A national postal operator must replace the worn drive motors of its belt-driven parcel sorters. It will buy by open tender: 400 a year for four years. It needs a brushless servo motor with a tachometer and Hall commutation that works with the frames, amplifiers and cables already installed. The operator's own workshops change bearings and seals, so these must be catalogue sizes from several makers, and the work must need only hand tools and a press.

**Fixed by the sorters**
- Machine face: bore for a 114.3 mm pilot, at least 4 mm deep; four M8 screws on a 200 mm circle.
- Pulley: 30 mm bore, key 8 x 7, retained by an M10 screw; the shaft end reaches 58 mm beyond the face.
- Amplifier: 230 V mains, 310 V bus, six-step; 10 A lasting, 31 A for 2 s. It reads Hall signals on 12 V, three tachometer phases at 6 V per 1,000 rpm, and a 24 V over-temperature contact.
- Cable plugs: MS3106 style, inserts 22-23 (power) and 18-1 (signals).

| Need | Target or limit |
|---|---|
| Lasting torque | 10 N m at 2,400 rpm, in air of 40 °C, on a 450 x 450 x 12 mm aluminium plate |
| Peak torque | 30 N m for 2 s, up to 1,800 rpm |
| Input at the lasting rating | 2,730 W |
| Frame | 165 mm across the wound section |
| Depth behind the machine face | at most 220 mm |
| Reach from the shaft's axis, plugs off | at most 130 mm |
| Mass | at most 18 kg |
| Belt pull, midway along the shaft end | 900 N |
| Bearing life at 2,400 rpm | at least 20,000 h |
| Protection, plugs fitted | IP54 |
| Tender price | at most €1,500 |

**Design reasoning**

**What the belt and the amplifier ask**

The lasting rating is 10 N m x 251 rad/s = 2,513 W at the shaft. The input limit therefore leaves 217 W for losses. With 10 A and 31 A available, the motor must give about 1.0 N m per ampere. The belt's 900 N acts 29 mm beyond the machine face. That pull, not the torque, sizes the front bearing.

**Fitting 10 N m into 220 mm of depth**

I take a shear of 14 kPa at the air gap, which is usual without a fan. A 90 mm bore then needs a stack of 10 / (14,000 x 2π x 0.045²) = 0.056 m. I make it 58 mm, to cover the motor's own drag as well. The motor comes to 197 mm behind the face.

| Choice | Taken | Alternative | Why it loses |
|---|---|---|---|
| Bore | 90 mm, 58 mm stack | 75 mm | needs an 84 mm stack: 223 mm deep |
| Magnets | samarium-cobalt, 1.1 T | ferrite, 0.4 T | needs a 160 mm stack: 299 mm deep |
| Closing the motor | four bolts outside the stator | bolts through the shell | a 7 mm hole doesn't fit its 6.5 mm wall |
| Stator shell | cast iron | aluminium | grows 0.13 mm more than the 152 mm core over 75 K and strains the bond |
| Housings | sand cast | pressure die cast | dies for 400 a year work against the price |

**Winding for a 310 V bus**

There are eighteen slots and six poles. Each phase has three coils of 47 turns. Two phases conduct at a time, which puts 564 conductors in the field. At a mean 0.7 T they give 564 x 0.7 x 0.058 x 0.045 = 1.03 N m/A. A phase takes 45.6 m of 1.4 mm wire, 0.51 ohm cold and 0.72 ohm at 127 °C. Copper loss is 2 x 0.72 x 10² = 144 W; I estimate 214 W with the iron and friction.

At 2,400 rpm the back voltage is 259 V and the resistance adds 14 V. Commutation takes the need to an estimated 308 V, so only 2 V is left of the bus.

Peak torque takes 30.28 / 1.03 = 29.4 A. At 1,800 rpm the back voltage is 194 V, the hot resistance adds 42 V and commutation, which grows with current and speed, 35 x 2.94 x 0.75 = 77 V. That makes 313 V, 3 V more than the bus has, so 30 N m ends near 1,780 rpm when the winding is hot. Wire of 1.5 mm would save 42 x (1 - 1.4² / 1.5²) = 5 V; whether 47 turns of it fit the slot must be worked out.

Iron and friction take 70 W, or 70 / 251 = 0.28 N m, so 10 A leaves 10.3 - 0.28 = 10.0 N m at the shaft. That is why stack and magnet rows are 58 mm long: at 56 mm, 10 A would leave only 9.7 N m. The core's 65 mm seat in the shell takes the 58 mm within the same depth. The price is voltage, as 56 mm would need only 297 V.

Aramid liners, wedges and phase separators match the wire's class H insulation. A thermal switch on each phase opens at 150 °C.

**A rotor from two like halves**

Two steel yokes stand back to back on one key, each with six magnets. The seats lie 5° off the keyway. Turning one yoke over sets the rows 10° apart, half a slot, so their cogging opposes.

At 2,400 rpm a 50 g magnet pulls outward with 0.050 x 251² x 0.040 = 126 N. Over its 32 x 29 mm bond that is 0.14 MPa, and a glass band of 0.35 mm backs it up. The running gap is 45 - 44.15 = 0.85 mm.

**Shaft and bearings under the belt**

The bearings' middles are 119 mm apart, and the pull acts 46.5 mm ahead of the front one.
- Front: 900 x 165.5 / 119 = 1,252 N, on a 6207.
- Rear: 352 N, on a 6205.

With a rating of 25.5 kN, the 6207 lasts (25,500 / 1,252)³ = 8,450 million turns, about 59,000 h. It is locked both ways. The 6205 slides, and a wave washer preloads it with 190 N at its drawn height.

At the circlip groove, 33 mm across, bending is 900 x 38 / 3,528 = 9.7 MPa before the notch's effect. Under the front bearing it is 900 x 46.5 / 4,209 = 9.9 MPa. Both are low for C45: a notch factor of 5 at the groove makes 48.5 MPa, against a fatigue limit near 250 MPa. The 30 mm end is set by the pulley.

**Holding torque through the casing**

Core and shell share a key, and a 2.5 mm spring pin clocks the shell to each housing. If one pin took all 30 N m, it would see 30 / 0.0775 = 387 N; it bears about 2,190 N in single shear.

The tie bolts sit on a 179 mm circle and clear the 165 mm stator by 3.8 mm. They engage 14 mm of thread in the rear housing, 2.2 diameters. Their heads end 0.7 mm below the flange face.

The shell's 63 grooves, 3 mm deep, add about 30 % to its girth for cooling.

**Two sensors behind the bearing wall**

The amplifier wants a sector signal and a speed voltage. Three Hall latches, not in the model yet, read a six-pole trigger ring, and a nine-tooth, six-pole tachometer gives the voltage. A steel shield lies between them. A tachometer in its own can would need another bearing or coupling; here both rotors are keyed to the shaft's tail. The tachometer core, shield and board share one carrier, which turns 12° each way for phasing.

**What each piece is made from**

| Piece | Material | Process and what it asks |
|---|---|---|
| Front bell, rear housing | A356 | sand cast: draft, machined seats |
| Stator shell | cast iron | sand cast: ribs formed by cores |
| Stator lamination | M400-50A, 0.5 mm | stamped; 46,400 a year carry a die |
| Tachometer lamination | M400-50A, 0.5 mm | laser-cut; 8,000 a year don't |
| Liners, wedges, separators | aramid paper | die-cut, bent hot |
| Shaft | C45 | turned, milled, hardened at the seal, ground |
| Rotor yoke | S235 | turned, broached, milled |
| Tachometer and trigger hubs | 11SMnPb30 | turned, broached |
| Sensor carrier | 6061-T6 | turned, milled |
| Shield plate | DC01 | laser-cut |
| Hall board | FR4 | etched, placed |
| Rear cover, nameplate | 5052-H32 | laser-cut; the nameplate rolled |

Bearings, seal, circlips, keys, magnets, receptacles, O-rings and screws are bought.

**Keeping power away from signals**

U, V and W each use two leads and two 23 A pins. Earth uses two leads, each with its own lug and screw. The phase leads leave the winding through one grommet; the thermal leads use another. The two looms run round opposite sides of the sensor room, each in its own clip, to separate receptacles. Flats cut 5 mm into the rear housing keep both receptacles' rims within 115 mm of the axis.

**Assembly, and a bearing change**

1. Stack and wind the core, varnish it, and bond it into the shell.
2. Build and balance the rotor, then press on the rear bearing and the bell with its front bearing.
3. Seat the stator in the rear housing, guide the rotor in, and tighten the tie bolts.
4. Fit the sensors, wire the receptacles, phase the sensors and close the cover.

For new bearings the workshop removes the cover, board, trigger, shield and tachometer hub, then the four tie bolts. The rotor leaves with the bell. The carrier stays clamped, so the phasing is kept.

The magnets can snap the rotor in and crush fingers, so the workshop's press needs a guide that holds it on the axis and feeds it slowly, in and out. It must be worked out from the measured pull, and adds a tool to the supply that the operator must still agree to.

**Check against the brief**

| Target | Verdict |
|---|---|
| Machine face, pulley, plugs | met: pilot 114.3 x 3 mm, 9 mm holes on 200 mm, keyed 30 mm shaft reaching 58 mm, with M10 thread, matching receptacles; pin assignment to be checked against the installed cables |
| Amplifier signals | 6 V per 1,000 rpm is an estimate, to be tested; thermal circuit provided; the Hall board still needs its latches |
| 10 N m at 2,400 rpm on the plate | to be tested: by estimate 10.0 N m at 10 A, with 308 V of the 310 V bus and 127 °C in the winding |
| 30 N m to 1,800 rpm | narrowly missed by estimate: to 1,780 rpm with a hot winding; needs thicker wire, and to be tested on a 310 V bus |
| 2,730 W input | to be tested; 2,513 + 214 = 2,727 W |
| Frame 165 mm | met by the stator shell; the tie bolts beside it reach 185 mm across |
| Depth 220 mm | met: 197 mm |
| Reach 130 mm | met: 115 mm, at the power receptacle's rim |
| Mass 18 kg | 16.6 kg by estimate, to be weighed |
| Belt pull 900 N | met: 48.5 MPa in the shaft with the notch, under about 250 MPa |
| Bearing life 20,000 h | fatigue life met, 59,000 h; grease life to be tested |
| IP54 | to be tested, once the stator's joints have seals |
| Workshop repair | catalogue sizes met: 6207, 6205 and a 35 x 52 x 7 seal; hand tools and a press alone missed: the press needs a guide for the rotor, to be tested against the magnets' pull |
| €1,500 | not costed, so suppliers' quotes are needed before the tender; sand casting and the laser-cut tachometer sheets serve it |

Also open before release:
- Shell and housings meet metal to metal without a seal. This is the doubtful point for IP54. Both joints need an O-ring that leaves the metal contact for earth.
- Aluminium registers open on the iron spigots by 158 x 12e-6 x 75 = 0.14 mm when hot. Bolt friction must then hold the centring against the rear bearing's 352 N; the tightening torque for that must be worked out. The front bearing's seat opens too, by up to 72 x 11e-6 x 75 = 0.06 mm. It needs a steel sleeve to limit creep of the ring, as a fit tight enough when hot would use up the bearing's clearance when cold.
- Bearing tolerances may cut the preload from 190 N to an estimated 75 N. That still exceeds the rotor's weight of 43 N, but a tolerance sum must confirm it.
- The sensor room may reach an estimated 115 °C when a thermal switch opens. The Hall connector is rated for 125 °C. Ten degrees on an estimate is too little to rely on: measure it there, and choose switches that open sooner if it runs hotter.

The model that follows has no guide for the rotor yet. That holds up its release, for the sake of your fitters' hands.

design.py (build123d, millimetres) builds the pieces and their assembly, and ends with product, the parts list, where each made piece names the folder of its shop programs. Its other words: bodies: what moves as one, the first standing still; joins: how the copies of a body hold; joints: a tree, each at 0 in the pose drawn; cables: drawn only; order: each copy with the way it comes from, and how far; show: about six seconds of the product at work; in_place: wound, tied or threaded where it sits; yearly: how many are made in a year; spec: the ratings, loads, sizes and flows of such a product; drives: what moves each axis; tolerances: datums, sizes and fits that matter, by piece. Part 1 of 2:

FILE: design.py
"""Brushless servo motor, 165 mm frame, with tachometer and Hall commutation: 10 N m at 2,400 rpm."""

import math
from collections import namedtuple

from build123d import *


# Fits
SEAT_PLAY, CARRIER_PLAY = 0.04, 0.1  # bonded or keyed seats, and the sensor carrier, on the diameter
GUIDE_PLAY = 0.1  # across a magnet's seat and the core's keyways
MAGNET_PLAY = 0.15  # glue gap in a ring magnet's bore, on the diameter
TACHO_PLAY = 0.2  # glue gap round the tachometer's laser-cut core, on the diameter
BEARING_GRIP = 0.008  # inner rings on their journals: the middle of k5
LEAD_IN = 0.5
CLEAR = {3: 3.4, 4: 4.5}  # clearance holes by screw size
PITCH = {3: 0.5, 4: 0.7, 10: 1.5}

# Stator shell, from its rear shoulder
STATOR_D, STATOR_L = 165, 64
GROOVE_PITCH, GROOVE_W, GROOVE_DEPTH, GROOVE_ROOT = 5, 6.4, 3, 0.8
GROOVE_FROM, GROOVE_TO, GROOVE_RAMP = 2.5, 59.5, 3
LANDS = [group + side for group in (50, 170, 290) for side in (-30, 0, 30)]  # flat strips, where a groove is left out
GROOVES = [a for a in range(0, 360, GROOVE_PITCH) if a not in LANDS]
REGISTER_D, REGISTER_L = 158, 5  # spigots and registers are a location fit, H7/js6
CORE_STOP_D, CORE_FROM = 148, 4
CORE_KEY, CORE_KEY_ANGLE = (3, 3, 36, 1.8, 1.4), 200  # width, height, length, depth in the core, in the shell; behind a tooth and under a land
CLOCK_PIN_D, CLOCK_PIN_L, CLOCK_PIN_R, CLOCK_PIN_ANGLE, CLOCK_PIN_UP, CLOCK_NOTCH = 2.5, 12, 77.5, 180, 3, 2.7

# Stator core
CORE_D, STATOR_BORE, SHEET_T, SHEETS = 152, 90, 0.5, 116
STACK_L = SHEETS * SHEET_T
SLOTS, FIRST_SLOT, TOOTH_W = 18, 10, 8.5
SLOT_MOUTH, SLOT_FROM, SLOT_ROUND_AT = 3, 46.4, 59

# Winding
LINER_T, LINER_OVER = 0.25, 3
WEDGE_T, WEDGE_LEG, WEDGE_BEND = 0.5, 5, 0.5  # its legs lap the liner, for creepage to the tooth tips
LINER_L = STACK_L + 2 * LINER_OVER
COIL_SPAN, PHASE_STEP, FIRST_COIL = 60, 40, 220
TURN_OUTER_R, TURN_INNER_R, TURN_W, TURN_FROM, TURN_TO, TURN_ROUND = 65.5, 52, 8.5, 8, 23, 3  # end turns
BEND_L, BEND_W, BEND_AT, BEND_LEAN = 13.5, 8, 27.5, 12  # a coil's section where it bends over into its end turn
SEPARATOR_T, SEPARATOR_ARC, SEPARATOR_ANGLE = 0.25, 32, 28  # paper between the end turns of two phases
LINK_D, LACING_T, LACING_W = 2, 0.6, 2.5
SWITCH_L, SWITCH_W, SWITCH_T = 13, 6.5, 4  # in its insulating cap
SWITCH_ANGLES = [FIRST_COIL - PHASE_STEP * k for k in (4, 3, 2)]  # a coil of each phase, clear of the phase leads

# Rear housing, from its rear face
REAR_D, REAR_L = 191, 70
STATOR_SEAT_DEPTH = REGISTER_L + 0.5
SENSOR_ROOM_D, WINDING_ROOM_D, WALL_FROM, WALL_TO = 146, 147, 38.5, 45.5
REAR_HUB_D, REAR_HUB_TO, REAR_PAD_D, REAR_PAD_TO, REAR_SHAFT_HOLE = 68, 65, 100, 48, 36
CARRIER_SEAT_DEPTH = 1.5
GROMMET_R, POWER_GROMMET_ANGLE, SIGNAL_GROMMET_ANGLE, GROMMET_SPOT_D = 62, 245, 120, 18
EARTH_STUDS = [(62, 30), (56, 20)]  # radius and angle of a screw for each earth lead
LOOM_R, POWER_CLIP_ANGLE, SIGNAL_CLIP_ANGLE = 67, 277, 98  # where the two looms are clipped to the bearing wall
ROOM_DRAFT, CAST_FILLET = 2, 3
COVER_D, COVER_T, COVER_RECESS_D, COVER_RECESS, COVER_SCREW_R, COVER_SCREWS = 176, 4, 177, 1, 82, 6
COVER_SINK_D, COVER_HEAD_D, COVER_TAP, COVER_SCREW_ANGLE = 9, 8.96, 10, 41
O_RING_D, O_RING_CORD, O_RING_GROOVE_W, O_RING_GROOVE_DEPTH = 150, 2, 2.7, 1.5  # squeezed 25 %

# Receptacles: commercial shells to the sizes of MS3452 (MIL-DTL-5015), with crimped contacts that click in from behind; they take MS3106 or MS3456 plugs
Plug = namedtuple("Plug", "angle side holes thread bore back pin barrel o_ring")
POWER_PLUG = Plug(-34, 41.3, 31.75, 34.9, 30.6, 33.3, 2.4, 3.8, 34)  # insert 22-23, thread 1 3/8-18 UNEF
FEEDBACK_PLUG = Plug(56, 34.9, 26.97, 28.6, 24.3, 27, 1.6, 2.6, 28)  # insert 18-1, thread 1 1/8-18 UNEF
PLUGS, PLUG_HEIGHT = (POWER_PLUG, FEEDBACK_PLUG), 23.5
FLAT_AT, FLAT_TO, FLAT_W, FLAT_CORNER = 90.5, 45, 62, 7
BASE_T, BASE_CORNER, BASE_HOLE_D = 4, 3.5, 3.2
SHELL_L, SHELL_NECK, SHELL_NOSE, SHELL_PITCH, SHELL_THREADS = 23, 0.85, 2, 1.41, 10
SHELL_BACK_L, PLUG_HOLE_PLAY, PLUG_HOLE_TO, PLUG_TAP = 20, 0.5, 69, 8
PLUG_SEAL_CORD, PLUG_SEAL_W, PLUG_SEAL_DEPTH = 1.5, 2.1, 1.15  # the O-ring under each base is squeezed 23 %
INSERT_LEDGE, INSERT_TO, BARREL_FROM, BARREL_TO = 1, 8, 5, 13
PIN_TIP, POWER_PIN_R = 19.5, 8.7
SIGNAL_PIN_R, SIGNAL_PIN_INNER_R = 7.6, 2.7
PAN_THREAD_D, PAN_PITCH, PAN_L = 2.845, 0.635, 9.5  # its screws, 4-40 UNC x 3/8 inch
PAN_D, PAN_H, PAN_SLOT_W, PAN_SLOT_DEPTH = 5.6, 1.7, 0.9, 0.9
LUG_D, LUG_T, LUG_BARREL_D, LUG_BARREL_FROM, LUG_L = 8, 0.8, 3.9, 7, 12  # earth lug DIN 46234 4-2.5
LOCK_OD, LOCK_ID, LOCK_T = 7.6, 4.1, 0.9  # its spring washer
POWER_LOOM_D, SIGNAL_LOOM_D, P_CLIP_W, P_CLIP_T, P_CLIP_BEND, P_CLIP_GAP = 7, 5, 10, 1.2, 1, 0.2
P_CLIP_HOLE, P_CLIP_SCREW_AT, P_CLIP_END, P_CLIP_SCREW_L = 4.4, 11, 16, 10

# Front bell, from its mouth
BELL_L, BELL_DRAFT, BELL_BLEND = 60, 1, 5
FLANGE_SIDE, FLANGE_T, FLANGE_CORNER, FLANGE_EDGE = 168, 17.5, 20, 1.5
MOUNT_CIRCLE, MOUNT_HOLE = 200, 9
PILOT_D, PILOT_L = 114.3, 3  # 4 1/2 inch pilot
BELL_ROOM_D, BELL_ROOM_TO, FRONT_HUB_D, FRONT_HUB_FROM = 148, 48, 90, 26
FRONT_SEAT_TO, CLIP_ROOM_D, CLIP_ROOM_L, SEAL_LIP_D, SEAL_DEPTH = 51, 64, 1, 48, 8.5

# Tie bolts: 1/4-20 UNC x 5 1/4 inch
TIE_CIRCLE, TIE_ANGLE = 179, -55
TIE_D, TIE_PITCH, TIE_L, TIE_THREAD_L, TIE_AF, TIE_HEAD = 6.35, 1.27, 133.35, 25.4, 11.1, 4
TIE_HOLE, TIE_TAP, TIE_WASHER_D, TIE_WASHER_T = 7, 17, 12.7, 0.8
RECESS_W, RECESS_DEPTH, RECESS_SLOPE = 16, 5.5, 30  # a notch for each head, open to the flange's side

# Nameplate
PLATE_H, PLATE_T, PLATE_CORNER, PLATE_ANGLE, PLATE_ARC = 56, 0.8, 3, -10, 62.6
PLATE_PIN_ANGLE, PLATE_PIN_INSET, PLATE_HOLE = 29, 3, 2.3
DRIVE_PIN_D, DRIVE_PIN_L, DRIVE_PIN_HEAD_D, DRIVE_PIN_HEAD, DRIVE_PIN_HOLE = 2, 5, 3.5, 1.2, 4.5

# Bearings (bore, outside, width), seal and their rings
FRONT_BEARING, REAR_BEARING = (35, 72, 17), (25, 52, 15)  # 6207 and 6205
SEAL_OD, SEAL_W, SEAL_GRIP = 52, 7, 0.2  # the rubber case is so much over its seat
WAVE_OD, WAVE_ID, WAVE_T, WAVE_HIGH, WAVE_PRESS = 51.6, 43.5, 0.8, 2.4, 0.3  # fitted height, and how far it is drawn into the ring that it presses
CLIP_GROOVE_D, CLIP_GROOVE_W, CLIP_T, CLIP_LUG, CLIP_B, CLIP_HOLE, CLIP_GAP = 33, 1.6, 1.5, 5.6, 3.9, 2.5, 5  # DIN 471
BORE_GROOVE_D, BORE_GROOVE_W, BORE_CLIP_T, BORE_CLIP_PLAY = 75, 2.65, 2.5, 0.15  # DIN 472; the wave washer takes up the play
BORE_CLIP_LUG, BORE_CLIP_B, BORE_CLIP_HOLE, BORE_CLIP_GAP = 7.8, 6.4, 3, 9.6
BORE_GROOVE_AT = FRONT_SEAT_TO - FRONT_BEARING[2] - BORE_CLIP_PLAY - BORE_CLIP_T
GROMMET_HOLE, GROMMET_BORE, GROMMET_OD, GROMMET_GRIP, GROMMET_LIP = 12, 8, 16, 3, 2

# Rotor
SHAFT_END_D, SHAFT_OUT, KEYWAY_ANGLE = 30, 58, -148
KEYWAY_W, KEYWAY_DEPTH, KEYWAY_L, KEYWAY_BREAK = 8, 4, 52, 0.3  # for a DIN 6885 key 8 x 7; its edges are broken
COLLAR_D, YOKE_BORE, REAR_SHOULDER_D, NECK_D, SENSOR_BORE = 44, 40, 32, 24, 14
TAIL_D, TAIL_PITCH, TAIL_L, TAIL_RELIEF_D, TAIL_RELIEF_W = 12, 1, 9, 10.5, 2
CENTRE_DEPTH = 3  # 60 degree centre in the tail
TIP_THREAD_D, TIP_TAP, TIP_DRILL, TIP_BORE_D, TIP_BORE_L, TIP_CONE_D = 10, 23, 30, 10.5, 7.5, 14.9  # tapped centre DIN 332 D M10
YOKE_KEY, SENSOR_KEY = (12, 8, 63, 5, 3.3), (5, 5, 20, 3, 2.3)  # width, height, length, depth in shaft, in hub
POLES, YOKE_D, YOKE_FLATS, YOKE_RIM_D, YOKE_L = 6, 82, 72, 74, 35  # each of the two yokes
MAGNET_D, MAGNET_W, MAGNET_L, MAGNET_CROWN, BAND_T = 87.6, 32, 29, 32, 0.35
ROW_L, SEAT_W = MAGNET_L + 2 * GUIDE_PLAY, MAGNET_W + GUIDE_PLAY
SKEW = 180 / SLOTS  # the two rows of magnets stand half a slot apart, so that their cogging cancels
BALANCE_R, BALANCE_D, BALANCE_DEPTH = 29, 6, 9  # a hole in each yoke makes up for the room round the key

# Tachometer and Hall sensors
TACHO_SEAT_D, TACHO_BORE, TACHO_SHEETS, TACHO_TEETH = 68, 40, 20, 9
TACHO_D = TACHO_SEAT_D - TACHO_PLAY
TACHO_YOKE_R, TACHO_TIP_R, TACHO_TOOTH_W, TACHO_MOUTH = 30, 22, 5, 2.5
TACHO_COIL_FROM, TACHO_COIL_TO, TACHO_COIL_T = 22.5, 28.5, 3
TACHO_COAT_T, TACHO_COAT_FROM, TACHO_COAT_TO = 0.25, 20.5, 31.5  # epoxy on the teeth, and the radii that it covers
TACHO_ANGLE = 20  # from the carrier's lead notch to the pin that clocks the core: each Hall sector lies amid the flat top of one phase's voltage
TACHO_NOTCH = 1.6  # the sheets' notch for that pin
TACHO_L = TACHO_SHEETS * SHEET_T
TACHO_MAGNET, TACHO_HUB_L, TACHO_COLLAR_D = (38.5, 30, 8), 17, 34
TACHO_SEAT_L = (TACHO_HUB_L + TACHO_MAGNET[2]) / 2  # the magnet sits midway, so the hub works either way round
TRIGGER_MAGNET, TRIGGER_HUB_L, TRIGGER_BOSS_L, TRIGGER_DISC_T = (44, 26, 3), 10, 3.5, 2
CARRIER_D, CARRIER_L, CARRIER_FLANGE_D, CARRIER_FLANGE_T, CARRIER_BORE, CARRIER_STOP = 80, 21, 100, 4, 65, 15
CLAMP_R, CLAMP_ANGLE, PHASING = 45, 60, 12  # screw circle, first screw, adjustment each way
CLAMP_SCREW_L, CLAMP_WASHER_D, CLAMP_WASHER_T = 12, 9, 0.8
NOTCH_W, NOTCH_DEPTH = 6, 3.5
POST_R, POST_ANGLES, POST_L, POST_STUD, POST_AF, POST_TAP = 37, (60, 170, 300), 10, 6, 5.5, 7.5  # uneven, so the board fits one way
SHIELD_T, SHIELD_BORE = 1, 28
BOARD_D, BOARD_BORE, BOARD_T, BOARD_HOLE, HALL_R = 84, 25, 1.6, 3.2, 17.5
HEADER_FROM, HEADER_L, HEADER_W, HEADER_H, HEADER_BACK = 29.6, 9.4, 14, 6.4, 3  # Molex DuraClik
HALL_PLUG, HALL_PLUG_PLAY = (10, 11.8, 4.4), 0.1
LATCH_AT, LATCH_L, LATCH_W, LATCH_H = 2.5, 2, 4, 0.5  # the plug's barb
SENSOR_ANGLE = 170  # where the sensor leads leave the carrier

# Heights above the floor
REAR_Z = COVER_T - COVER_RECESS
STATOR_Z = REAR_Z + REAR_L
STACK_Z = STATOR_Z + CORE_FROM
STACK_MID = STACK_Z + STACK_L / 2
STACK_TOP = STACK_Z + STACK_L
BELL_Z = STATOR_Z + STATOR_L
FLANGE_Z = BELL_Z + BELL_L
PILOT_Z = FLANGE_Z + PILOT_L
WALL_Z = REAR_Z + WALL_FROM
TIE_SEAT_Z = FLANGE_Z - RECESS_DEPTH
PLATE_Z = BELL_Z - PLATE_H / 2
FRONT_BEARING_Z = BELL_Z + FRONT_SEAT_TO - FRONT_BEARING[2]
REAR_BEARING_Z = REAR_Z + REAR_HUB_TO - REAR_BEARING[2]
CARRIER_Z = WALL_Z + CARRIER_SEAT_DEPTH - CARRIER_L
TACHO_Z = CARRIER_Z + CARRIER_STOP - TACHO_L
TACHO_HUB_Z = TACHO_Z + (TACHO_L + TACHO_MAGNET[2]) / 2 - TACHO_SEAT_L
TRIGGER_HUB_Z = TACHO_HUB_Z - TRIGGER_HUB_L
BOARD_Z = CARRIER_Z - SHIELD_T - POST_L - BOARD_T
SHAFT_Z = TRIGGER_HUB_Z - TAIL_L + 1.5

# The shaft from its tail: where each diameter ends
SHAFT_L = FLANGE_Z + SHAFT_OUT - SHAFT_Z
SHAFT_STEPS = [
    (TAIL_D, TAIL_L),
    (SENSOR_BORE - SEAT_PLAY, TACHO_HUB_Z + TACHO_HUB_L - SHAFT_Z),
    (NECK_D, REAR_BEARING_Z - 1 - SHAFT_Z),
    (REAR_BEARING[0] + BEARING_GRIP, REAR_BEARING_Z + REAR_BEARING[2] - SHAFT_Z),
    (REAR_SHOULDER_D, STACK_MID - YOKE_L - 1 - SHAFT_Z),
    (YOKE_BORE - SEAT_PLAY, STACK_MID + YOKE_L - SHAFT_Z),
    (COLLAR_D, FRONT_BEARING_Z - SHAFT_Z),
    (FRONT_BEARING[0] + BEARING_GRIP, PILOT_Z + 1.5 - SHAFT_Z),
    (SHAFT_END_D, SHAFT_L),
]
SEAL_LEAD, SHOULDER_FILLET = (0.5, 1.5), 0.4  # the seal's lead-in (across, along) leaves a shoulder for the hub
CLIP_AT = FRONT_BEARING_Z + FRONT_BEARING[2] - SHAFT_Z
YOKE_KEY_AT = STACK_MID - SHAFT_Z
SENSOR_KEY_AT = TACHO_HUB_Z + 3 - SHAFT_Z

BASE = (Align.CENTER, Align.CENTER, Align.MIN)
TOP = (Align.CENTER, Align.CENTER, Align.MAX)


def polar(r, angle):
    return r * math.cos(math.radians(angle)), r * math.sin(math.radians(angle))


def tan(angle):
    return math.tan(math.radians(angle))


def radial(angle, r=0, z=0):
    """A plane that looks outward at that angle, with its x level and its y up."""
    return Plane((*polar(r, angle), z), x_dir=(*polar(1, angle + 90), 0), z_dir=(*polar(1, angle), 0))


def at(z, angle=0, spot=(0, 0)):
    return Pos(*spot, z) * Rot(0, 0, angle)


def from_below(z, spot=(0, 0), angle=0):
    return at(z, angle, spot) * Rot(180, 0, 0)


TIE_SPOTS = [polar(TIE_CIRCLE / 2, TIE_ANGLE + 90 * k) for k in range(4)]
MOUNT_SPOTS = [polar(MOUNT_CIRCLE / 2, 45 + 90 * k) for k in range(4)]
COVER_SPOTS = [polar(COVER_SCREW_R, COVER_SCREW_ANGLE + 360 / COVER_SCREWS * k) for k in range(COVER_SCREWS)]
CLAMP_SPOTS = [polar(CLAMP_R, SENSOR_ANGLE + CLAMP_ANGLE + 120 * k) for k in range(3)]
P_CLIP_SPOTS = [polar(LOOM_R - P_CLIP_SCREW_AT, a) for a in (POWER_CLIP_ANGLE, SIGNAL_CLIP_ANGLE)]
POST_SPOTS = [polar(POST_R, a) for a in POST_ANGLES]
POWER_SPOTS = [*(polar(POWER_PIN_R, 90 + 360 / 7 * k) for k in range(7)), (0, 0)]
SIGNAL_SPOTS = [*(polar(SIGNAL_PIN_R, 45 * (k + 0.5)) for k in range(8)), (0, SIGNAL_PIN_INNER_R), (0, -SIGNAL_PIN_INNER_R)]
GROMMET_SPOTS = [polar(GROMMET_R, a) for a in (POWER_GROMMET_ANGLE, SIGNAL_GROMMET_ANGLE)]
EARTH_SPOTS, CLOCK_SPOT = [polar(r, a) for r, a in EARTH_STUDS], polar(CLOCK_PIN_R, CLOCK_PIN_ANGLE)
SEAT_ANGLES = [SKEW / 2 + 360 / POLES * k for k in range(POLES)]  # from the yoke's keyway
SLOT_ANGLES = [FIRST_SLOT + 360 / SLOTS * k for k in range(SLOTS)]
PLATE_PIN_ANGLES = [PLATE_ANGLE - PLATE_PIN_ANGLE, PLATE_ANGLE + PLATE_PIN_ANGLE]
PLATE_PIN_RISE = PLATE_H / 2 - PLATE_PIN_INSET
SLOT_LEAN = 180 / SLOTS
SLOT_ROUND = polar(SLOT_ROUND_AT, SLOT_LEAN)[1] - TOOTH_W / 2


def base_spots(plug):
    return [(x * plug.holes / 2, y * plug.holes / 2) for x, y in ((1, 1), (-1, 1), (-1, -1), (1, -1))]


def half_section(points):
    """The face to revolve, from (radius, height) corners; a third number rounds that corner."""
    with BuildSketch(Plane.XZ) as section:
        Polygon(*[p[:2] for p in points], align=None)
        for r, z, radius in (p for p in points if len(p) == 3):
            fillet(section.vertices().sort_by_distance((r, z, 0))[0], radius)
    return section.sketch


def ring(outside, inside, height):
    with BuildPart() as part:
        with BuildSketch():
            Circle(outside / 2)
            Circle(inside / 2, mode=Mode.SUBTRACT)
        extrude(amount=height)
    return part.part


def pear(start, centre, radius):
    """A slot's section along x: flat at start, flanks parallel to the teeth, round about centre."""
    x, y = polar(radius, 90 + SLOT_LEAN)
    half = y - (centre + x - start) * tan(SLOT_LEAN)
    with BuildSketch() as section:
        with BuildLine():
            Polyline((centre + x, y), (start, half), (start, -half), (centre + x, -y))
            ThreePointArc((centre + x, -y), (centre + radius, 0), (centre + x, y))
        make_face()
    return section.sketch


def hub_keyway(bore, key, play=0):
    with BuildSketch() as section:
        Rectangle(bore / 2 + key[4], key[0] + play, align=(Align.MIN, Align.CENTER))
    return section.sketch


# ---------------------------------------------------------------- housings


def bell_outside(low, high):
    """The cast flange between two heights, with the barrel blended into it and cut off flush by its sides."""
    under, shy = BELL_L - FLANGE_T, (BELL_L - low) * tan(BELL_DRAFT)
    neck = STATOR_D / 2 + under * tan(BELL_DRAFT)
    with BuildPart() as bell:
        with BuildSketch(Plane.XY.offset(low)):
            RectangleRounded(FLANGE_SIDE - 2 * shy, FLANGE_SIDE - 2 * shy, FLANGE_CORNER - shy)
        extrude(amount=high - low)
        sides = draft(bell.faces().filter_by(Plane.XY, reverse=True), Plane.XY.offset(low), -BELL_DRAFT)
        split(bisect_by=Plane.XY.offset(under))
        fillet(bell.edges().group_by(Axis.Z)[0], FLANGE_EDGE)
        with BuildSketch(Plane.XZ):
            with BuildLine():
                barrel = Polyline((0, low), (STATOR_D / 2 + low * tan(BELL_DRAFT), low), (neck - BELL_BLEND * tan(BELL_DRAFT), under - BELL_BLEND))
                blend = JernArc(barrel @ 1, barrel % 1, BELL_BLEND, -78)
                Polyline(blend @ 1, (neck + 3 * BELL_BLEND, under + 2), (0, under + 2), (0, low))
            make_face()
        revolve(axis=Axis.Z)
        add(sides, mode=Mode.INTERSECT)
    return bell.part


def bell_winding_room():
    """The cast hollow round the front hub, from the outer wall inward."""
    room, hub = BELL_ROOM_D / 2, FRONT_HUB_D / 2
    return [
        (room, STATOR_SEAT_DEPTH), (room - (BELL_ROOM_TO - STATOR_SEAT_DEPTH) * tan(ROOM_DRAFT), BELL_ROOM_TO, 2 * CAST_FILLET),
        (hub + (BELL_ROOM_TO - FRONT_HUB_FROM) * tan(ROOM_DRAFT), BELL_ROOM_TO, 2 * CAST_FILLET), (hub, FRONT_HUB_FROM),
    ]


def make_front_bell():
    c, top, seat, register = LEAD_IN, BELL_L + PILOT_L, FRONT_BEARING[1] / 2, REGISTER_D / 2
    with BuildPart() as bell:
        add(bell_outside(0, BELL_L))
        chamfer(bell.edges().group_by(Axis.Z)[0], c)
        with BuildSketch(Plane.XY.offset(BELL_L - RECESS_DEPTH)):
            with PolarLocations(0, len(TIE_SPOTS)):
                with Locations((TIE_SPOTS[0][0], TIE_SPOTS[0][1] - RECESS_W / 2)):
                    SlotCenterToCenter(RECESS_W, RECESS_W, rotation=90)
        extrude(amount=RECESS_DEPTH, taper=-RECESS_SLOPE, mode=Mode.SUBTRACT)
        # The flange's rim is broken all round, and through the notches
        sides = bell.faces().filter_by(lambda face: abs(face.normal_at().Z) < tan(2 * BELL_DRAFT))
        chamfer(sides.edges().filter_by_position(Axis.Z, BELL_L - RECESS_DEPTH - c, BELL_L + c), c)
        with Locations((0, 0, BELL_L)):
            Cylinder(PILOT_D / 2, PILOT_L, align=BASE)
        chamfer(bell.edges().group_by(Axis.Z)[-1], c)
        # Stator register, room for the end turns, bearing seat and seal seat
        inside = [
            (0, 0), (register + c, 0), (register, c), (register, STATOR_SEAT_DEPTH), *bell_winding_room(),
            (seat + 2 * c, FRONT_HUB_FROM), (seat, FRONT_HUB_FROM + 2 * c), (seat, FRONT_SEAT_TO),
            (CLIP_ROOM_D / 2, FRONT_SEAT_TO), (CLIP_ROOM_D / 2, FRONT_SEAT_TO + CLIP_ROOM_L), (SEAL_LIP_D / 2, FRONT_SEAT_TO + CLIP_ROOM_L),
            (SEAL_LIP_D / 2, top - SEAL_DEPTH), (SEAL_OD / 2, top - SEAL_DEPTH), (SEAL_OD / 2, top - 2 * c), (SEAL_OD / 2 + c, top), (0, top),
        ]
        revolve(half_section(inside), Axis.Z, mode=Mode.SUBTRACT)
        with Locations((0, 0, BORE_GROOVE_AT)):
            Cylinder(BORE_GROOVE_D / 2, BORE_GROOVE_W, align=BASE, mode=Mode.SUBTRACT)  # for the bore circlip
        with Locations((*CLOCK_SPOT, STATOR_SEAT_DEPTH)):
            Cylinder(CLOCK_PIN_D / 2, CLOCK_PIN_L - CLOCK_PIN_UP, align=BASE, mode=Mode.SUBTRACT)
        with Locations(Plane.XY.offset(BELL_L)):
            with Locations(*TIE_SPOTS):
                Hole(TIE_HOLE / 2, FLANGE_T + BELL_BLEND)
            with Locations(*MOUNT_SPOTS):
                Hole(MOUNT_HOLE / 2, FLANGE_T + BELL_BLEND)
        chamfer(bell.edges(Select.LAST).filter_by(GeomType.CIRCLE), c)
    return bell.part


def rear_winding_room():
    """The cast hollow round the rear hub, from the outer wall inward."""
    room, hub, pad = WINDING_ROOM_D / 2, REAR_HUB_D / 2, REAR_PAD_D / 2
    return [
        (room + (REAR_L - STATOR_SEAT_DEPTH - WALL_TO) * tan(ROOM_DRAFT), REAR_L - STATOR_SEAT_DEPTH), (room, WALL_TO, CAST_FILLET),
        (pad + 3, WALL_TO, CAST_FILLET), (pad - 1, REAR_PAD_TO, CAST_FILLET),
        (hub + (REAR_HUB_TO - REAR_PAD_TO) * tan(ROOM_DRAFT), REAR_PAD_TO, CAST_FILLET), (hub, REAR_HUB_TO),
    ]


def make_rear_housing():
    r, c = REAR_D / 2, LEAD_IN
    stator, seat, carrier = REGISTER_D / 2, REAR_BEARING[1] / 2, CARRIER_FLANGE_D / 2
    floor, carrier_seat = REAR_HUB_TO - REAR_BEARING[2] - WAVE_HIGH, WALL_FROM + CARRIER_SEAT_DEPTH
    outside = [(COVER_RECESS_D / 2, 0), (r - c, 0), (r, c), (r, REAR_L - c), (r - c, REAR_L), (stator + c, REAR_L), (stator, REAR_L - c), (stator, REAR_L - STATOR_SEAT_DEPTH)]
    bearing_seat = [(seat + 2 * c, REAR_HUB_TO), (seat, REAR_HUB_TO - 2 * c), (seat, floor), (REAR_SHAFT_HOLE / 2, floor)]
    sensor_room = [
        (REAR_SHAFT_HOLE / 2, carrier_seat), (carrier, carrier_seat), (carrier, WALL_FROM + c), (carrier + c, WALL_FROM),
        (SENSOR_ROOM_D / 2, WALL_FROM, CAST_FILLET), (SENSOR_ROOM_D / 2, COVER_RECESS), (COVER_RECESS_D / 2, COVER_RECESS),
    ]
    with BuildPart() as housing:
        revolve(half_section(outside + rear_winding_room() + bearing_seat + sensor_room), Axis.Z)
        # A flat for each receptacle, open to the rear and left bare, so that the shell is earthed on it
        for plug in PLUGS:
            with BuildSketch(radial(plug.angle, FLAT_AT)):
                RectangleRounded(FLAT_W, 2 * FLAT_TO, FLAT_CORNER)
            extrude(amount=r - FLAT_AT + 1, mode=Mode.SUBTRACT)
            with Locations(radial(plug.angle, FLAT_AT, PLUG_HEIGHT)):
                CounterBoreHole((plug.back + PLUG_HOLE_PLAY) / 2, plug.o_ring / 2 + PLUG_SEAL_W, PLUG_SEAL_DEPTH, FLAT_AT - PLUG_HOLE_TO)
                with Locations(*base_spots(plug)):
                    Hole(PAN_THREAD_D / 2, PLUG_TAP)
        with Locations(*[(x, y, REAR_L) for x, y in TIE_SPOTS]):
            Hole(TIE_D / 2, TIE_TAP)
        with Locations((*CLOCK_SPOT, REAR_L - STATOR_SEAT_DEPTH)):
            Hole(CLOCK_PIN_D / 2, CLOCK_PIN_L - CLOCK_PIN_UP)
        with Locations(*[(x, y, REAR_PAD_TO) for x, y in GROMMET_SPOTS]):
            CounterBoreHole(GROMMET_HOLE / 2, GROMMET_SPOT_D / 2, REAR_PAD_TO - WALL_FROM - GROMMET_GRIP, REAR_PAD_TO - WALL_FROM)
        with Locations(*[(x, y, WALL_FROM) for x, y in CLAMP_SPOTS + P_CLIP_SPOTS + EARTH_SPOTS]):
            Cylinder(4 / 2, REAR_PAD_TO - WALL_FROM, align=BASE, mode=Mode.SUBTRACT)
        with Locations(*[(x, y, COVER_RECESS) for x, y in COVER_SPOTS]):
            Cylinder(4 / 2, COVER_TAP, align=BASE, mode=Mode.SUBTRACT)
        with Locations((0, 0, COVER_RECESS)):
            add(ring(O_RING_D + 2 * O_RING_GROOVE_W, O_RING_D, O_RING_GROOVE_DEPTH), mode=Mode.SUBTRACT)
    return housing.part


def make_rear_cover():
    with BuildPart() as cover:
        Cylinder(COVER_D / 2, COVER_T, align=BASE)
        with Locations(*[Location((x, y, 0), (180, 0, 0)) for x, y in COVER_SPOTS]):
            CounterSinkHole(CLEAR[4] / 2, COVER_SINK_D / 2, counter_sink_angle=90)
    return cover.part


def o_ring(bore, cord):
    with BuildPart() as seal:
        Torus((bore + cord) / 2, cord / 2)
    return seal.part


def make_cover_o_ring():
    return o_ring(O_RING_D, O_RING_CORD)


def make_receptacle_o_ring():
    return o_ring(POWER_PLUG.o_ring, PLUG_SEAL_CORD)


def make_feedback_o_ring():
    return o_ring(FEEDBACK_PLUG.o_ring, PLUG_SEAL_CORD)


def make_nameplate():
    with BuildPart() as plate:
        with BuildSketch(Plane.XZ.rotated((0, 0, -PLATE_ARC / 2))):
            with Locations((STATOR_D / 2, 0)):
                Rectangle(PLATE_T, PLATE_H, align=(Align.MIN, Align.CENTER))
        revolve(axis=Axis.Z, revolution_arc=PLATE_ARC)
        fillet(plate.edges().sort_by(SortBy.LENGTH)[:4], PLATE_CORNER)
        with Locations(*[radial(a * PLATE_PIN_ANGLE, STATOR_D / 2, z * PLATE_PIN_RISE) for a in (-1, 1) for z in (-1, 1)]):
            Hole(PLATE_HOLE / 2, 4 * PLATE_T)
    return plate.part


# ---------------------------------------------------------------- stator


def cooling_grooves():
    """V grooves that run out in a ramp at each end."""
    r, middle, length = STATOR_D / 2, (GROOVE_FROM + GROOVE_TO) / 2, GROOVE_TO - GROOVE_FROM
    with BuildPart() as groove:
        with BuildSketch(radial(0, r, middle)):
            Rectangle(GROOVE_W, length)
        with BuildSketch(radial(0, r - GROOVE_DEPTH, middle)):
            Rectangle(GROOVE_ROOT, length - 2 * GROOVE_RAMP)
        loft(ruled=True)
        extrude(groove.faces().sort_by(Axis.X)[-1], 1)
    return [Rot(0, 0, a) * groove.part for a in GROOVES]


def make_stator_shell():
    r, c, register, bore, stop = STATOR_D / 2, LEAD_IN, REGISTER_D / 2, (CORE_D + SEAT_PLAY) / 2, CORE_STOP_D / 2
    rear, front = -REGISTER_L, STATOR_L + REGISTER_L
    with BuildPart() as shell:
        revolve(half_section([
            (stop, rear), (register - c, rear), (register, rear + c), (register, 0), (r - c, 0), (r, c),
            (r, STATOR_L - c), (r - c, STATOR_L), (register, STATOR_L), (register, front - c), (register - c, front),
            (bore + c, front), (bore, front - 2 * c), (bore, CORE_FROM), (stop, CORE_FROM),
        ]), Axis.Z)
        add(cooling_grooves(), mode=Mode.SUBTRACT)
        with Locations(*[radial(a, r, PLATE_Z - STATOR_Z + z * PLATE_PIN_RISE) for a in PLATE_PIN_ANGLES for z in (-1, 1)]):
            Hole(DRIVE_PIN_D / 2, DRIVE_PIN_HOLE)
        with Locations(*[at(z, CLOCK_PIN_ANGLE, CLOCK_SPOT) for z in (rear, front)]):
            Box(10, CLOCK_NOTCH, 2 * CLOCK_PIN_UP, mode=Mode.SUBTRACT)  # for the clocking pins
        extrude(at(rear, CORE_KEY_ANGLE) * hub_keyway(CORE_D, CORE_KEY, GUIDE_PLAY), front - rear, mode=Mode.SUBTRACT)
    return shell.part


def make_stator_lamination():
    with BuildSketch() as slot:
        add(pear(SLOT_FROM, SLOT_ROUND_AT, SLOT_ROUND))
        with Locations((SLOT_FROM, 0)):
            Rectangle(2 * SLOT_MOUTH, SLOT_MOUTH)
    with BuildPart() as lamination:
        with BuildSketch():
            Circle(CORE_D / 2)
            Circle(STATOR_BORE / 2, mode=Mode.SUBTRACT)
            with PolarLocations(0, SLOTS, FIRST_SLOT):
                add(slot.sketch, mode=Mode.SUBTRACT)
            with Locations((CORE_D / 2, 0)):
                Rectangle(2 * CORE_KEY[3], CORE_KEY[0] + GUIDE_PLAY, mode=Mode.SUBTRACT)  # its key lines the sheets up, and clocks the core
        extrude(amount=SHEET_T)
    return lamination.part


def make_slot_liner():
    with BuildPart() as liner:
        with BuildSketch():
            add(pear(SLOT_FROM, SLOT_ROUND_AT, SLOT_ROUND))
            add(pear(SLOT_FROM - 1, SLOT_ROUND_AT, SLOT_ROUND - LINER_T), mode=Mode.SUBTRACT)
        extrude(amount=LINER_L)
    return liner.part


def slot_flank(x, inset=0):
    """Half a slot's width, so far inside its flanks."""
    return x * tan(SLOT_LEAN) - (TOOTH_W / 2 + inset) / polar(1, SLOT_LEAN)[0]


def wedge_section():
    """A U that lies on the tooth tips, with its legs inside the liner."""
    (x, y), half = polar(WEDGE_LEG, SLOT_LEAN), slot_flank(SLOT_FROM, LINER_T)
    with BuildSketch() as section:
        with BuildLine():
            FilletPolyline((SLOT_FROM + x, half + y), (SLOT_FROM, half), (SLOT_FROM, -half), (SLOT_FROM + x, -half - y), radius=WEDGE_BEND + WEDGE_T)
            offset(amount=WEDGE_T, side=Side.LEFT)
        make_face()
    return section.sketch


def make_slot_wedge():
    with BuildPart() as wedge:
        extrude(wedge_section(), LINER_L, dir=(0, 0, 1))
    return wedge.part


def turn_radius(angle):
    """End turns lie like the blades of an iris: outside at one slot, inside at the other."""
    return (TURN_OUTER_R + TURN_INNER_R) / 2 - (TURN_OUTER_R - TURN_INNER_R) * angle / COIL_SPAN


def turn_path(about=0, way=1):
    return Edge.make_three_point_arc(*[polar(turn_radius(way * a), about + a) for a in (-COIL_SPAN / 2, 0, COIL_SPAN / 2)])


def spiral_strip(width, about=0, way=1):
    with BuildSketch() as strip:
        SlotArc(turn_path(about, way), width)
    return strip.sketch


def make_phase_winding():
    """Three coils of 47 turns in series, about the middle of the stack."""
    # Wire, varnish and the sleeving on the links are one solid
    half = STACK_L / 2
    side = pear(SLOT_FROM + WEDGE_T, SLOT_ROUND_AT, SLOT_ROUND - LINER_T)
    wedged = (side - wedge_section()).faces().sort_by(SortBy.AREA)[-1]
    with BuildPart() as half_coil:
        extrude(Plane.XY.offset(half + TURN_FROM) * spiral_strip(TURN_W), TURN_TO - TURN_FROM)
        fillet(half_coil.edges().filter_by(Plane.XY), TURN_ROUND)
        with BuildSketch(mode=Mode.PRIVATE) as bend:
            SlotOverall(BEND_L, BEND_W, rotation=90 + BEND_LEAN)
        for angle, onward in ((-COIL_SPAN / 2, -BEND_AT), (COIL_SPAN / 2, BEND_AT)):
            neck = at(half + TURN_FROM, onward, polar(turn_radius(onward), onward)) * bend.sketch
            extrude(at(0, angle) * wedged, half + LINER_OVER, dir=(0, 0, 1))
            loft([at(half + LINER_OVER, angle) * side, neck])
            extrude(neck, TURN_ROUND + 1)
    with BuildPart() as winding:
        with PolarLocations(0, POLES // 2):
            add(half_coil.part)
        mirror(about=Plane.XY)
        for about in (COIL_SPAN, 3 * COIL_SPAN):  # the links from coil to coil
            extrude(Plane.XY.offset(half + TURN_TO) * spiral_strip(LINK_D, about, -1), LINK_D)
    return winding.part


SEPARATOR_R = turn_path().radius + TURN_W / 2
SEPARATOR_PLACE = at(0, SEPARATOR_ANGLE, tuple(turn_path().arc_center)[:2])


def make_phase_separator():
    """It lies on the outside of an end turn, where the next phase runs beside it."""
    with BuildPart() as separator:
        with BuildSketch(Plane.XZ.rotated((0, 0, -SEPARATOR_ARC / 2))):
            with Locations((SEPARATOR_R, 0)):
                Rectangle(SEPARATOR_T, TURN_TO - TURN_FROM, align=(Align.MIN, Align.CENTER))
        revolve(axis=Axis.Z, revolution_arc=SEPARATOR_ARC)
    return separator.part


def lacing(height):
    """A tie round two end turns where they lie side by side."""
    width = turn_radius(-PHASE_STEP / 2) - turn_radius(PHASE_STEP / 2) + TURN_W + 1
    with BuildPart() as tie:
        with BuildSketch(Plane.XZ):
            with Locations((0, height / 2)):
                RectangleRounded(width + 2 * LACING_T, height + 2 * LACING_T, TURN_ROUND + LACING_T)
                RectangleRounded(width, height, TURN_ROUND, mode=Mode.SUBTRACT)
        extrude(amount=LACING_W / 2, both=True)
    return tie.part


def make_front_lacing():
    return lacing(TURN_TO - TURN_FROM + LINK_D)


def make_rear_lacing():
    return lacing(TURN_TO - TURN_FROM)


def make_thermal_switch():
    with BuildPart() as switch:
        Box(SWITCH_L, SWITCH_W, SWITCH_T, align=BASE)
        fillet(switch.edges().filter_by(Axis.X), 1.2)
    return switch.part


# ---------------------------------------------------------------- rotor


def shaft_outline():
    """(radius, height) from tail to tip: a lead-in on each step, a radius in each shoulder."""
    c, (across, along) = LEAD_IN, SEAL_LEAD
    points = [(TAIL_D / 2 - 1, 0), (TAIL_D / 2, 1)]
    for (d, z), (after, _) in zip(SHAFT_STEPS, SHAFT_STEPS[1:]):
        r, n = d / 2, after / 2
        if d == TAIL_D:
            points += [(r, z - TAIL_RELIEF_W), (TAIL_RELIEF_D / 2, z - TAIL_RELIEF_W), (TAIL_RELIEF_D / 2, z), (n - c, z), (n, z + c)]
        elif d == NECK_D:
            points += [(r, z - 1), (n, z + c)]
        elif after == SHAFT_END_D:
            points += [(r, CLIP_AT), (CLIP_GROOVE_D / 2, CLIP_AT), (CLIP_GROOVE_D / 2, CLIP_AT + CLIP_GROOVE_W), (r, CLIP_AT + CLIP_GROOVE_W)]
            points += [(r, z - along), (r - across, z), (n, z, SHOULDER_FILLET)]
        elif n > r:
            points += [(r, z, SHOULDER_FILLET), (n - c, z), (n, z + c)]
        else:
            points += [(r, z - c), (r - c, z), (n, z, SHOULDER_FILLET)]
    return points + [(SHAFT_END_D / 2, SHAFT_L - c), (SHAFT_END_D / 2 - c, SHAFT_L)]


# Keyways, all toward +x: floor from the axis, middle, length, width
KEYWAYS = [
    (SHAFT_END_D / 2 - KEYWAY_DEPTH, SHAFT_L, 2 * KEYWAY_L, KEYWAY_W),
    (YOKE_BORE / 2 - YOKE_KEY[3], YOKE_KEY_AT, YOKE_KEY[2], YOKE_KEY[0]),
    (SENSOR_BORE / 2 - SENSOR_KEY[3], SENSOR_KEY_AT, SENSOR_KEY[2], SENSOR_KEY[0]),
]
KEYWAY_FLANK_TO = math.sqrt(SHAFT_END_D**2 - KEYWAY_W**2) / 2 - KEYWAY_BREAK  # where the chamfer of the open keyway begins, from the axis


def make_shaft():
    with BuildPart() as shaft:
        centre, core = CENTRE_DEPTH * tan(30), (TIP_THREAD_D - PITCH[TIP_THREAD_D]) / 2
        tapped_centre = [
            (TIP_CONE_D / 2, 0), (TIP_BORE_D / 2, (TIP_CONE_D - TIP_BORE_D) / 2 / tan(30)), (TIP_BORE_D / 2, TIP_BORE_L), (TIP_THREAD_D / 2, TIP_BORE_L),
            (TIP_THREAD_D / 2, TIP_TAP), (core, TIP_TAP), (core, TIP_DRILL), (0, TIP_DRILL + core * tan(20)),
        ]
        revolve(half_section([(0, CENTRE_DEPTH), (centre, 0), *shaft_outline(), *((r, SHAFT_L - depth) for r, depth in tapped_centre)]), Axis.Z)
        for floor, middle, length, width in KEYWAYS:
            with BuildSketch(radial(0, floor, middle)):
                SlotOverall(length, width, rotation=90)
            extrude(amount=width, mode=Mode.SUBTRACT)
        with BuildSketch(radial(0, KEYWAY_FLANK_TO, SHAFT_L)):
            SlotOverall(2 * KEYWAY_L, KEYWAY_W, rotation=90)
        extrude(amount=KEYWAY_DEPTH / 4, taper=-45, mode=Mode.SUBTRACT)
    return shaft.part


def make_rotor_yoke():
    """One of two that lie back to back: lips guide the magnets, and the rim stops them and is drilled for balance."""
    c, bore, rim = LEAD_IN, YOKE_BORE / 2, YOKE_RIM_D / 2
    with BuildPart() as yoke:
        revolve(half_section([
            (bore + c, 0), (YOKE_D / 2, 0), (YOKE_D / 2, MAGNET_L), (rim, MAGNET_L), (rim, YOKE_L - c), (rim - c, YOKE_L),
            (bore + c, YOKE_L), (bore, YOKE_L - c), (bore, c),
        ]), Axis.Z)
        with BuildSketch(*[radial(a, YOKE_FLATS / 2, ROW_L / 2) for a in SEAT_ANGLES]):
            Rectangle(SEAT_W, ROW_L)
        extrude(amount=(YOKE_D - YOKE_FLATS) / 2, mode=Mode.SUBTRACT)
        extrude(hub_keyway(YOKE_BORE, YOKE_KEY), YOKE_L, mode=Mode.SUBTRACT)
        with Locations((-BALANCE_R, 0, YOKE_L)):
            Hole(BALANCE_D / 2, BALANCE_DEPTH)
    return yoke.part


def make_rotor_magnet():
    with BuildPart() as magnet:
        with BuildSketch():
            with Locations(((MAGNET_D - YOKE_FLATS) / 2 - MAGNET_CROWN, 0)):
                Circle(MAGNET_CROWN)
            Rectangle(MAGNET_W, MAGNET_W, align=(Align.MIN, Align.CENTER), mode=Mode.INTERSECT)
        extrude(amount=MAGNET_L)
    return magnet.part


def make_rotor_band():
    """Wound taut from crown to crown, filled with epoxy and turned round; about the middle of the rotor."""
    with BuildSketch() as crowns:
        RegularPolygon(MAGNET_D / 2 - MAGNET_CROWN, POLES)
        offset(amount=MAGNET_CROWN)
    with BuildPart() as band:
        Cylinder(MAGNET_D / 2 + BAND_T, 2 * ROW_L)
        for way in (1, -1):
            extrude(at(0, way * SKEW / 2) * crowns.sketch, way * ROW_L, mode=Mode.SUBTRACT)
    return band.part


def parallel_key(key, edge):
    with BuildPart() as part:
        with BuildSketch():
            SlotOverall(key[2], key[0])
        extrude(amount=key[1])
        chamfer(part.edges().filter_by(Plane.XY), edge)
    return part.part


def make_yoke_key():
    return parallel_key(YOKE_KEY, 0.5)


def make_core_key():
    return parallel_key(CORE_KEY, 0.2)


def make_sensor_key():
    return parallel_key(SENSOR_KEY, 0.3)


def ball_track(bore, outside, width, play=0):
    """The room that the balls sweep."""
    with BuildPart() as track:
        with Locations((0, 0, width / 2)):
            Torus((bore + outside) / 4, 0.3 * (outside - bore) / 2 + play)
    return track.part


def race_d(near, far):
    return near + 0.32 * (far - near)


def inner_ring(bore, outside, width):
    with BuildPart() as inner:
        add(ring(race_d(bore, outside), bore, width))
        chamfer(inner.edges().filter_by(GeomType.CIRCLE).sort_by(SortBy.RADIUS)[:2], 0.8)
        add(ball_track(bore, outside, width, 0.02), mode=Mode.SUBTRACT)
    return inner.part


def outer_ring(bore, outside, width):
    """With its balls and shields as one band."""
    with BuildPart() as outer:
        add(ring(outside, race_d(bore, outside) + 0.4, width))
        chamfer(outer.edges().filter_by(GeomType.CIRCLE).sort_by(SortBy.RADIUS)[-2:], 0.8)
        with Locations((0, 0, 0), (0, 0, width)):
            Cylinder(race_d(outside, bore) / 2, 1, mode=Mode.SUBTRACT)
        add(ball_track(bore, outside, width))
    return outer.part


def make_front_bearing_inner():
    return inner_ring(*FRONT_BEARING)


def make_front_bearing_outer():
    return outer_ring(*FRONT_BEARING)


def make_rear_bearing_inner():
    return inner_ring(*REAR_BEARING)


def make_rear_bearing_outer():
    return outer_ring(*REAR_BEARING)


def make_circlip():
    inner = CLIP_GROOVE_D / 2
    with BuildPart() as clip:
        with BuildSketch() as flat:
            with Locations((0, 0.2 * CLIP_B)):
                Circle(inner + 0.8 * CLIP_B)
            with Locations((-CLIP_GAP, -0.6 * inner), (CLIP_GAP, -0.6 * inner)):
                Rectangle(CLIP_GAP, inner + CLIP_LUG, align=(Align.CENTER, Align.MAX))
            Circle(inner + CLIP_LUG, mode=Mode.INTERSECT)
            Circle(inner, mode=Mode.SUBTRACT)
            Rectangle(CLIP_GAP, inner + 2 * CLIP_LUG, align=(Align.CENTER, Align.MAX), mode=Mode.SUBTRACT)
            fillet(flat.vertices(), 0.15 * CLIP_B)
            down = math.sqrt((inner + CLIP_LUG - CLIP_HOLE) ** 2 - CLIP_GAP**2)
            with Locations((-CLIP_GAP, -down), (CLIP_GAP, -down)):
                Circle(CLIP_HOLE / 2, mode=Mode.SUBTRACT)
        extrude(amount=CLIP_T)
    return clip.part

def make_bore_circlip():
    outer = BORE_GROOVE_D / 2
    reach, across = outer - BORE_CLIP_LUG + BORE_CLIP_HOLE, BORE_CLIP_GAP / 2 + BORE_CLIP_HOLE  # a plier hole, from the axis and from the gap's middle
    turn = math.degrees(math.asin(across / reach))
    with BuildPart() as clip:
        with BuildSketch() as flat:
            Circle(outer + BORE_CLIP_B)
            with Locations((0, -0.2 * BORE_CLIP_B)):
                Circle(outer - 0.8 * BORE_CLIP_B, mode=Mode.SUBTRACT)
            with Locations(Rot(0, 0, turn) * Pos(-BORE_CLIP_GAP / 4, -outer)):
                Rectangle(2 * BORE_CLIP_HOLE + BORE_CLIP_GAP / 2, 2 * BORE_CLIP_LUG)
            mirror(about=Plane.YZ)
            Circle(outer, mode=Mode.INTERSECT)
            Rectangle(BORE_CLIP_GAP, 2 * outer, align=(Align.CENTER, Align.MAX), mode=Mode.SUBTRACT)
            fillet(flat.vertices(), 0.2 * BORE_CLIP_B)
            with Locations(polar(reach, turn - 90), polar(reach, -turn - 90)):
                Circle(BORE_CLIP_HOLE / 2, mode=Mode.SUBTRACT)
        extrude(amount=BORE_CLIP_T)
    return clip.part


def make_wave_washer():
    wave = (WAVE_HIGH + WAVE_PRESS - WAVE_T) / 2
    rims = [Edge.make_spline([(*polar(d / 2, a), wave + polar(wave, 3 * a)[0]) for a in range(0, 360, 10)], periodic=True) for d in (WAVE_ID, WAVE_OD)]
    with BuildPart() as washer:
        extrude(Face.make_surface_from_curves(*rims), amount=WAVE_T, dir=(0, 0, 1))
    return washer.part


def make_shaft_seal():
    r, w = FRONT_BEARING[0] / 2, SEAL_W
    h = (SEAL_OD + SEAL_GRIP) / 2 - r
    case = [(0.93, 0), (1, 0.1), (1, 0.9), (0.93, 1), (0.76, 1), (0.72, 0.95), (0.72, 0.28)]
    lips = [(0.3, 0.28), (0.25, 0.42), (0.3, 0.56), (0.36, 0.8), (0.3, 0.95), (0.23, 0.95), (0, 0.72), (0.2, 0.28), (0.2, 0.18), (0, 0.1), (0, 0.04), (0.22, 0)]
    with BuildPart() as seal:
        revolve(half_section([(r + a * h, b * w) for a, b in case] + [(r + a * w, b * w) for a, b in lips]), Axis.Z)
    return seal.part


# ---------------------------------------------------------------- tachometer and Hall sensors


def make_sensor_carrier():
    c, r, flange, seat = LEAD_IN, CARRIER_D / 2, (CARRIER_FLANGE_D - CARRIER_PLAY) / 2, TACHO_SEAT_D / 2
    under = CARRIER_L - CARRIER_FLANGE_T
    with BuildPart() as carrier:
        revolve(half_section([
            (seat + c, 0), (r - c, 0), (r, c), (r, under), (flange, under), (flange, CARRIER_L - c), (flange - c, CARRIER_L),
            (CARRIER_BORE / 2, CARRIER_L), (CARRIER_BORE / 2, CARRIER_STOP), (seat, CARRIER_STOP), (seat, c),
        ]), Axis.Z)
        with BuildSketch(Plane.XY.offset(under)):  # slots for phasing
            for k in range(3):
                with BuildLine(mode=Mode.PRIVATE):
                    path = CenterArc((0, 0), CLAMP_R, CLAMP_ANGLE + 120 * k - PHASING, 2 * PHASING)
                SlotArc(path, CLEAR[4])
        extrude(amount=CARRIER_FLANGE_T, mode=Mode.SUBTRACT)
        with Locations(*POST_SPOTS):
            Cylinder(3 / 2, POST_TAP, align=BASE, mode=Mode.SUBTRACT)
        Box(flange, NOTCH_W, NOTCH_DEPTH, align=(Align.MIN, Align.CENTER, Align.MIN), mode=Mode.SUBTRACT)  # for the tachometer's leads
        with Locations(radial(TACHO_ANGLE, r, CARRIER_STOP - TACHO_L / 2)):
            Hole(CLOCK_PIN_D / 2, r - CARRIER_BORE / 2)
    return carrier.part


def tacho_section(outside, bore, coat=0):
    """Yoke, teeth and tips between two radii, with a coat of that thickness in the slots."""
    with BuildSketch() as section:
        Circle(outside)
        Circle(TACHO_YOKE_R - coat, mode=Mode.SUBTRACT)
        Circle(TACHO_TIP_R + coat)
        with PolarLocations((TACHO_TIP_R + TACHO_YOKE_R) / 2, TACHO_TEETH):
            Rectangle(TACHO_YOKE_R - TACHO_TIP_R + 2, TACHO_TOOTH_W + 2 * coat)
        Circle(bore, mode=Mode.SUBTRACT)
        with PolarLocations(TACHO_TIP_R, TACHO_TEETH, 180 / TACHO_TEETH):
            Rectangle(TACHO_TOOTH_W, TACHO_MOUTH, mode=Mode.SUBTRACT)
    return section.sketch


def make_tacho_lamination():
    with BuildPart() as lamination:
        with BuildSketch():
            add(tacho_section(TACHO_D / 2, TACHO_BORE / 2))
            with Locations((TACHO_D / 2, 0)):
                Rectangle(2 * TACHO_NOTCH, CLOCK_NOTCH, mode=Mode.SUBTRACT)  # lines the sheets up, and clocks the core
        extrude(amount=SHEET_T)
    return lamination.part


def make_tacho_coat():
    """Epoxy resin on the slots and ends of the bonded core; about the middle of the stack."""
    with BuildPart() as coat:
        extrude(tacho_section(TACHO_COAT_TO, TACHO_COAT_FROM, TACHO_COAT_T), TACHO_L / 2 + TACHO_COAT_T, both=True)
        extrude(tacho_section(TACHO_D / 2, TACHO_BORE / 2), TACHO_L / 2, both=True, mode=Mode.SUBTRACT)
    return coat.part


def make_tacho_winding():
    """Nine tooth coils in three phases, joined by a ring of leads; about the middle of the stack."""
    width, length = TACHO_TOOTH_W + 2 * TACHO_COAT_T, TACHO_L + 2 * TACHO_COAT_T
    with BuildPart() as winding:
        with BuildSketch(*[radial(360 / TACHO_TEETH * k, TACHO_COIL_FROM) for k in range(TACHO_TEETH)]):
            RectangleRounded(width + 2 * TACHO_COIL_T, length + 2 * TACHO_COIL_T, TACHO_COIL_T)
            Rectangle(width, length, mode=Mode.SUBTRACT)
        extrude(amount=TACHO_COIL_TO - TACHO_COIL_FROM)
        with Locations((0, 0, -length / 2 - TACHO_COIL_T - 0.5)):
            add(ring(2 * TACHO_COIL_TO + 2, 2 * TACHO_COIL_TO - 3, 1.5))
    return winding.part


def make_tacho_hub():
    c, bore, seat, collar = LEAD_IN, SENSOR_BORE / 2, (TACHO_MAGNET[1] - MAGNET_PLAY) / 2, TACHO_COLLAR_D / 2
    with BuildPart() as hub:
        revolve(half_section([
            (bore + c, 0), (seat - c, 0), (seat, c), (seat, TACHO_SEAT_L), (collar, TACHO_SEAT_L), (collar, TACHO_HUB_L - c),
            (collar - c, TACHO_HUB_L), (bore + c, TACHO_HUB_L), (bore, TACHO_HUB_L - c), (bore, c),
        ]), Axis.Z)
        extrude(hub_keyway(SENSOR_BORE, SENSOR_KEY), TACHO_HUB_L, mode=Mode.SUBTRACT)
    return hub.part


def make_trigger_hub():
    c, bore, seat, disc, back = LEAD_IN, SENSOR_BORE / 2, (TRIGGER_MAGNET[1] - MAGNET_PLAY) / 2, TRIGGER_MAGNET[0] / 2, TRIGGER_BOSS_L + TRIGGER_DISC_T
    with BuildPart() as hub:
        revolve(half_section([
            (bore + c, 0), (seat - c, 0), (seat, c), (seat, TRIGGER_BOSS_L), (disc, TRIGGER_BOSS_L), (disc, back), (NECK_D / 2, back),
            (NECK_D / 2, TRIGGER_HUB_L - c), (NECK_D / 2 - c, TRIGGER_HUB_L), (bore + c, TRIGGER_HUB_L), (bore, TRIGGER_HUB_L - c), (bore, c),
        ]), Axis.Z)
        extrude(hub_keyway(SENSOR_BORE, SENSOR_KEY), TRIGGER_HUB_L, mode=Mode.SUBTRACT)
    return hub.part


def ring_magnet(outside, inside, height):
    with BuildPart() as magnet:
        add(ring(outside, inside, height))
        chamfer(magnet.edges().filter_by(GeomType.CIRCLE), LEAD_IN)
    return magnet.part


def make_tacho_magnet():
    return ring_magnet(*TACHO_MAGNET)


def make_trigger_magnet():
    return ring_magnet(*TRIGGER_MAGNET)


def post_plate(outside, bore, hole, thickness):
    with BuildPart() as plate:
        add(ring(outside, bore, thickness))
        with Locations(*POST_SPOTS):
            Hole(hole / 2)
    return plate.part


def make_shield_plate():
    return post_plate(BOARD_D, SHIELD_BORE, CLEAR[3], SHIELD_T)


def make_hall_board():
    return post_plate(BOARD_D, BOARD_BORE, BOARD_HOLE, BOARD_T)


def make_hall_header():
    length, width, height = HALL_PLUG
    with BuildPart() as header:
        Box(HEADER_L, HEADER_W, HEADER_H, align=(Align.MIN, Align.CENTER, Align.MIN))
        with Locations((HEADER_BACK, 0, HEADER_H / 2)):
            Box(length, width + HALL_PLUG_PLAY, height + HALL_PLUG_PLAY, align=(Align.MIN, Align.CENTER, Align.CENTER), mode=Mode.SUBTRACT)
            with Locations((LATCH_AT + LATCH_L / 2, 0)):
                Box(LATCH_L + HALL_PLUG_PLAY, LATCH_W + HALL_PLUG_PLAY, HEADER_H, align=BASE, mode=Mode.SUBTRACT)  # window for the latch
    return header.part


def make_hall_plug():
    length, width, height = HALL_PLUG
    with BuildPart() as plug:
        Box(length, width, height, align=(Align.MIN, Align.CENTER, Align.CENTER))
        with Locations((length, 0, 0)):
            Box(1, HEADER_W - 1, height, align=(Align.MAX, Align.CENTER, Align.CENTER))  # finger grip
        with BuildSketch(Plane.XZ):
            with Locations((LATCH_AT, height / 2)):
                Polygon((0, 0), (LATCH_L, 0), (LATCH_L, LATCH_H), align=None)  # the barb of its latch, whose arm is left out
        extrude(amount=LATCH_W / 2, both=True)
    return plug.part


def make_standoff():
    with BuildPart() as standoff:
        with BuildSketch():
            RegularPolygon(POST_AF / 2, 6, major_radius=False, rotation=30)
        extrude(amount=POST_L)
        Cylinder(3 / 2, POST_STUD, align=TOP)
        with Locations((0, 0, POST_L)):
            Hole(3 / 2, POST_STUD)
    return standoff.part


# ---------------------------------------------------------------- receptacle and wiring


def crests(r, start, pitch, count):
    return [p for k in range(count) for p in ((r, start + pitch * (k + 0.1)), (r - 0.09 * pitch, start + pitch * (k + 0.5)), (r, start + pitch * (k + 0.9)))]
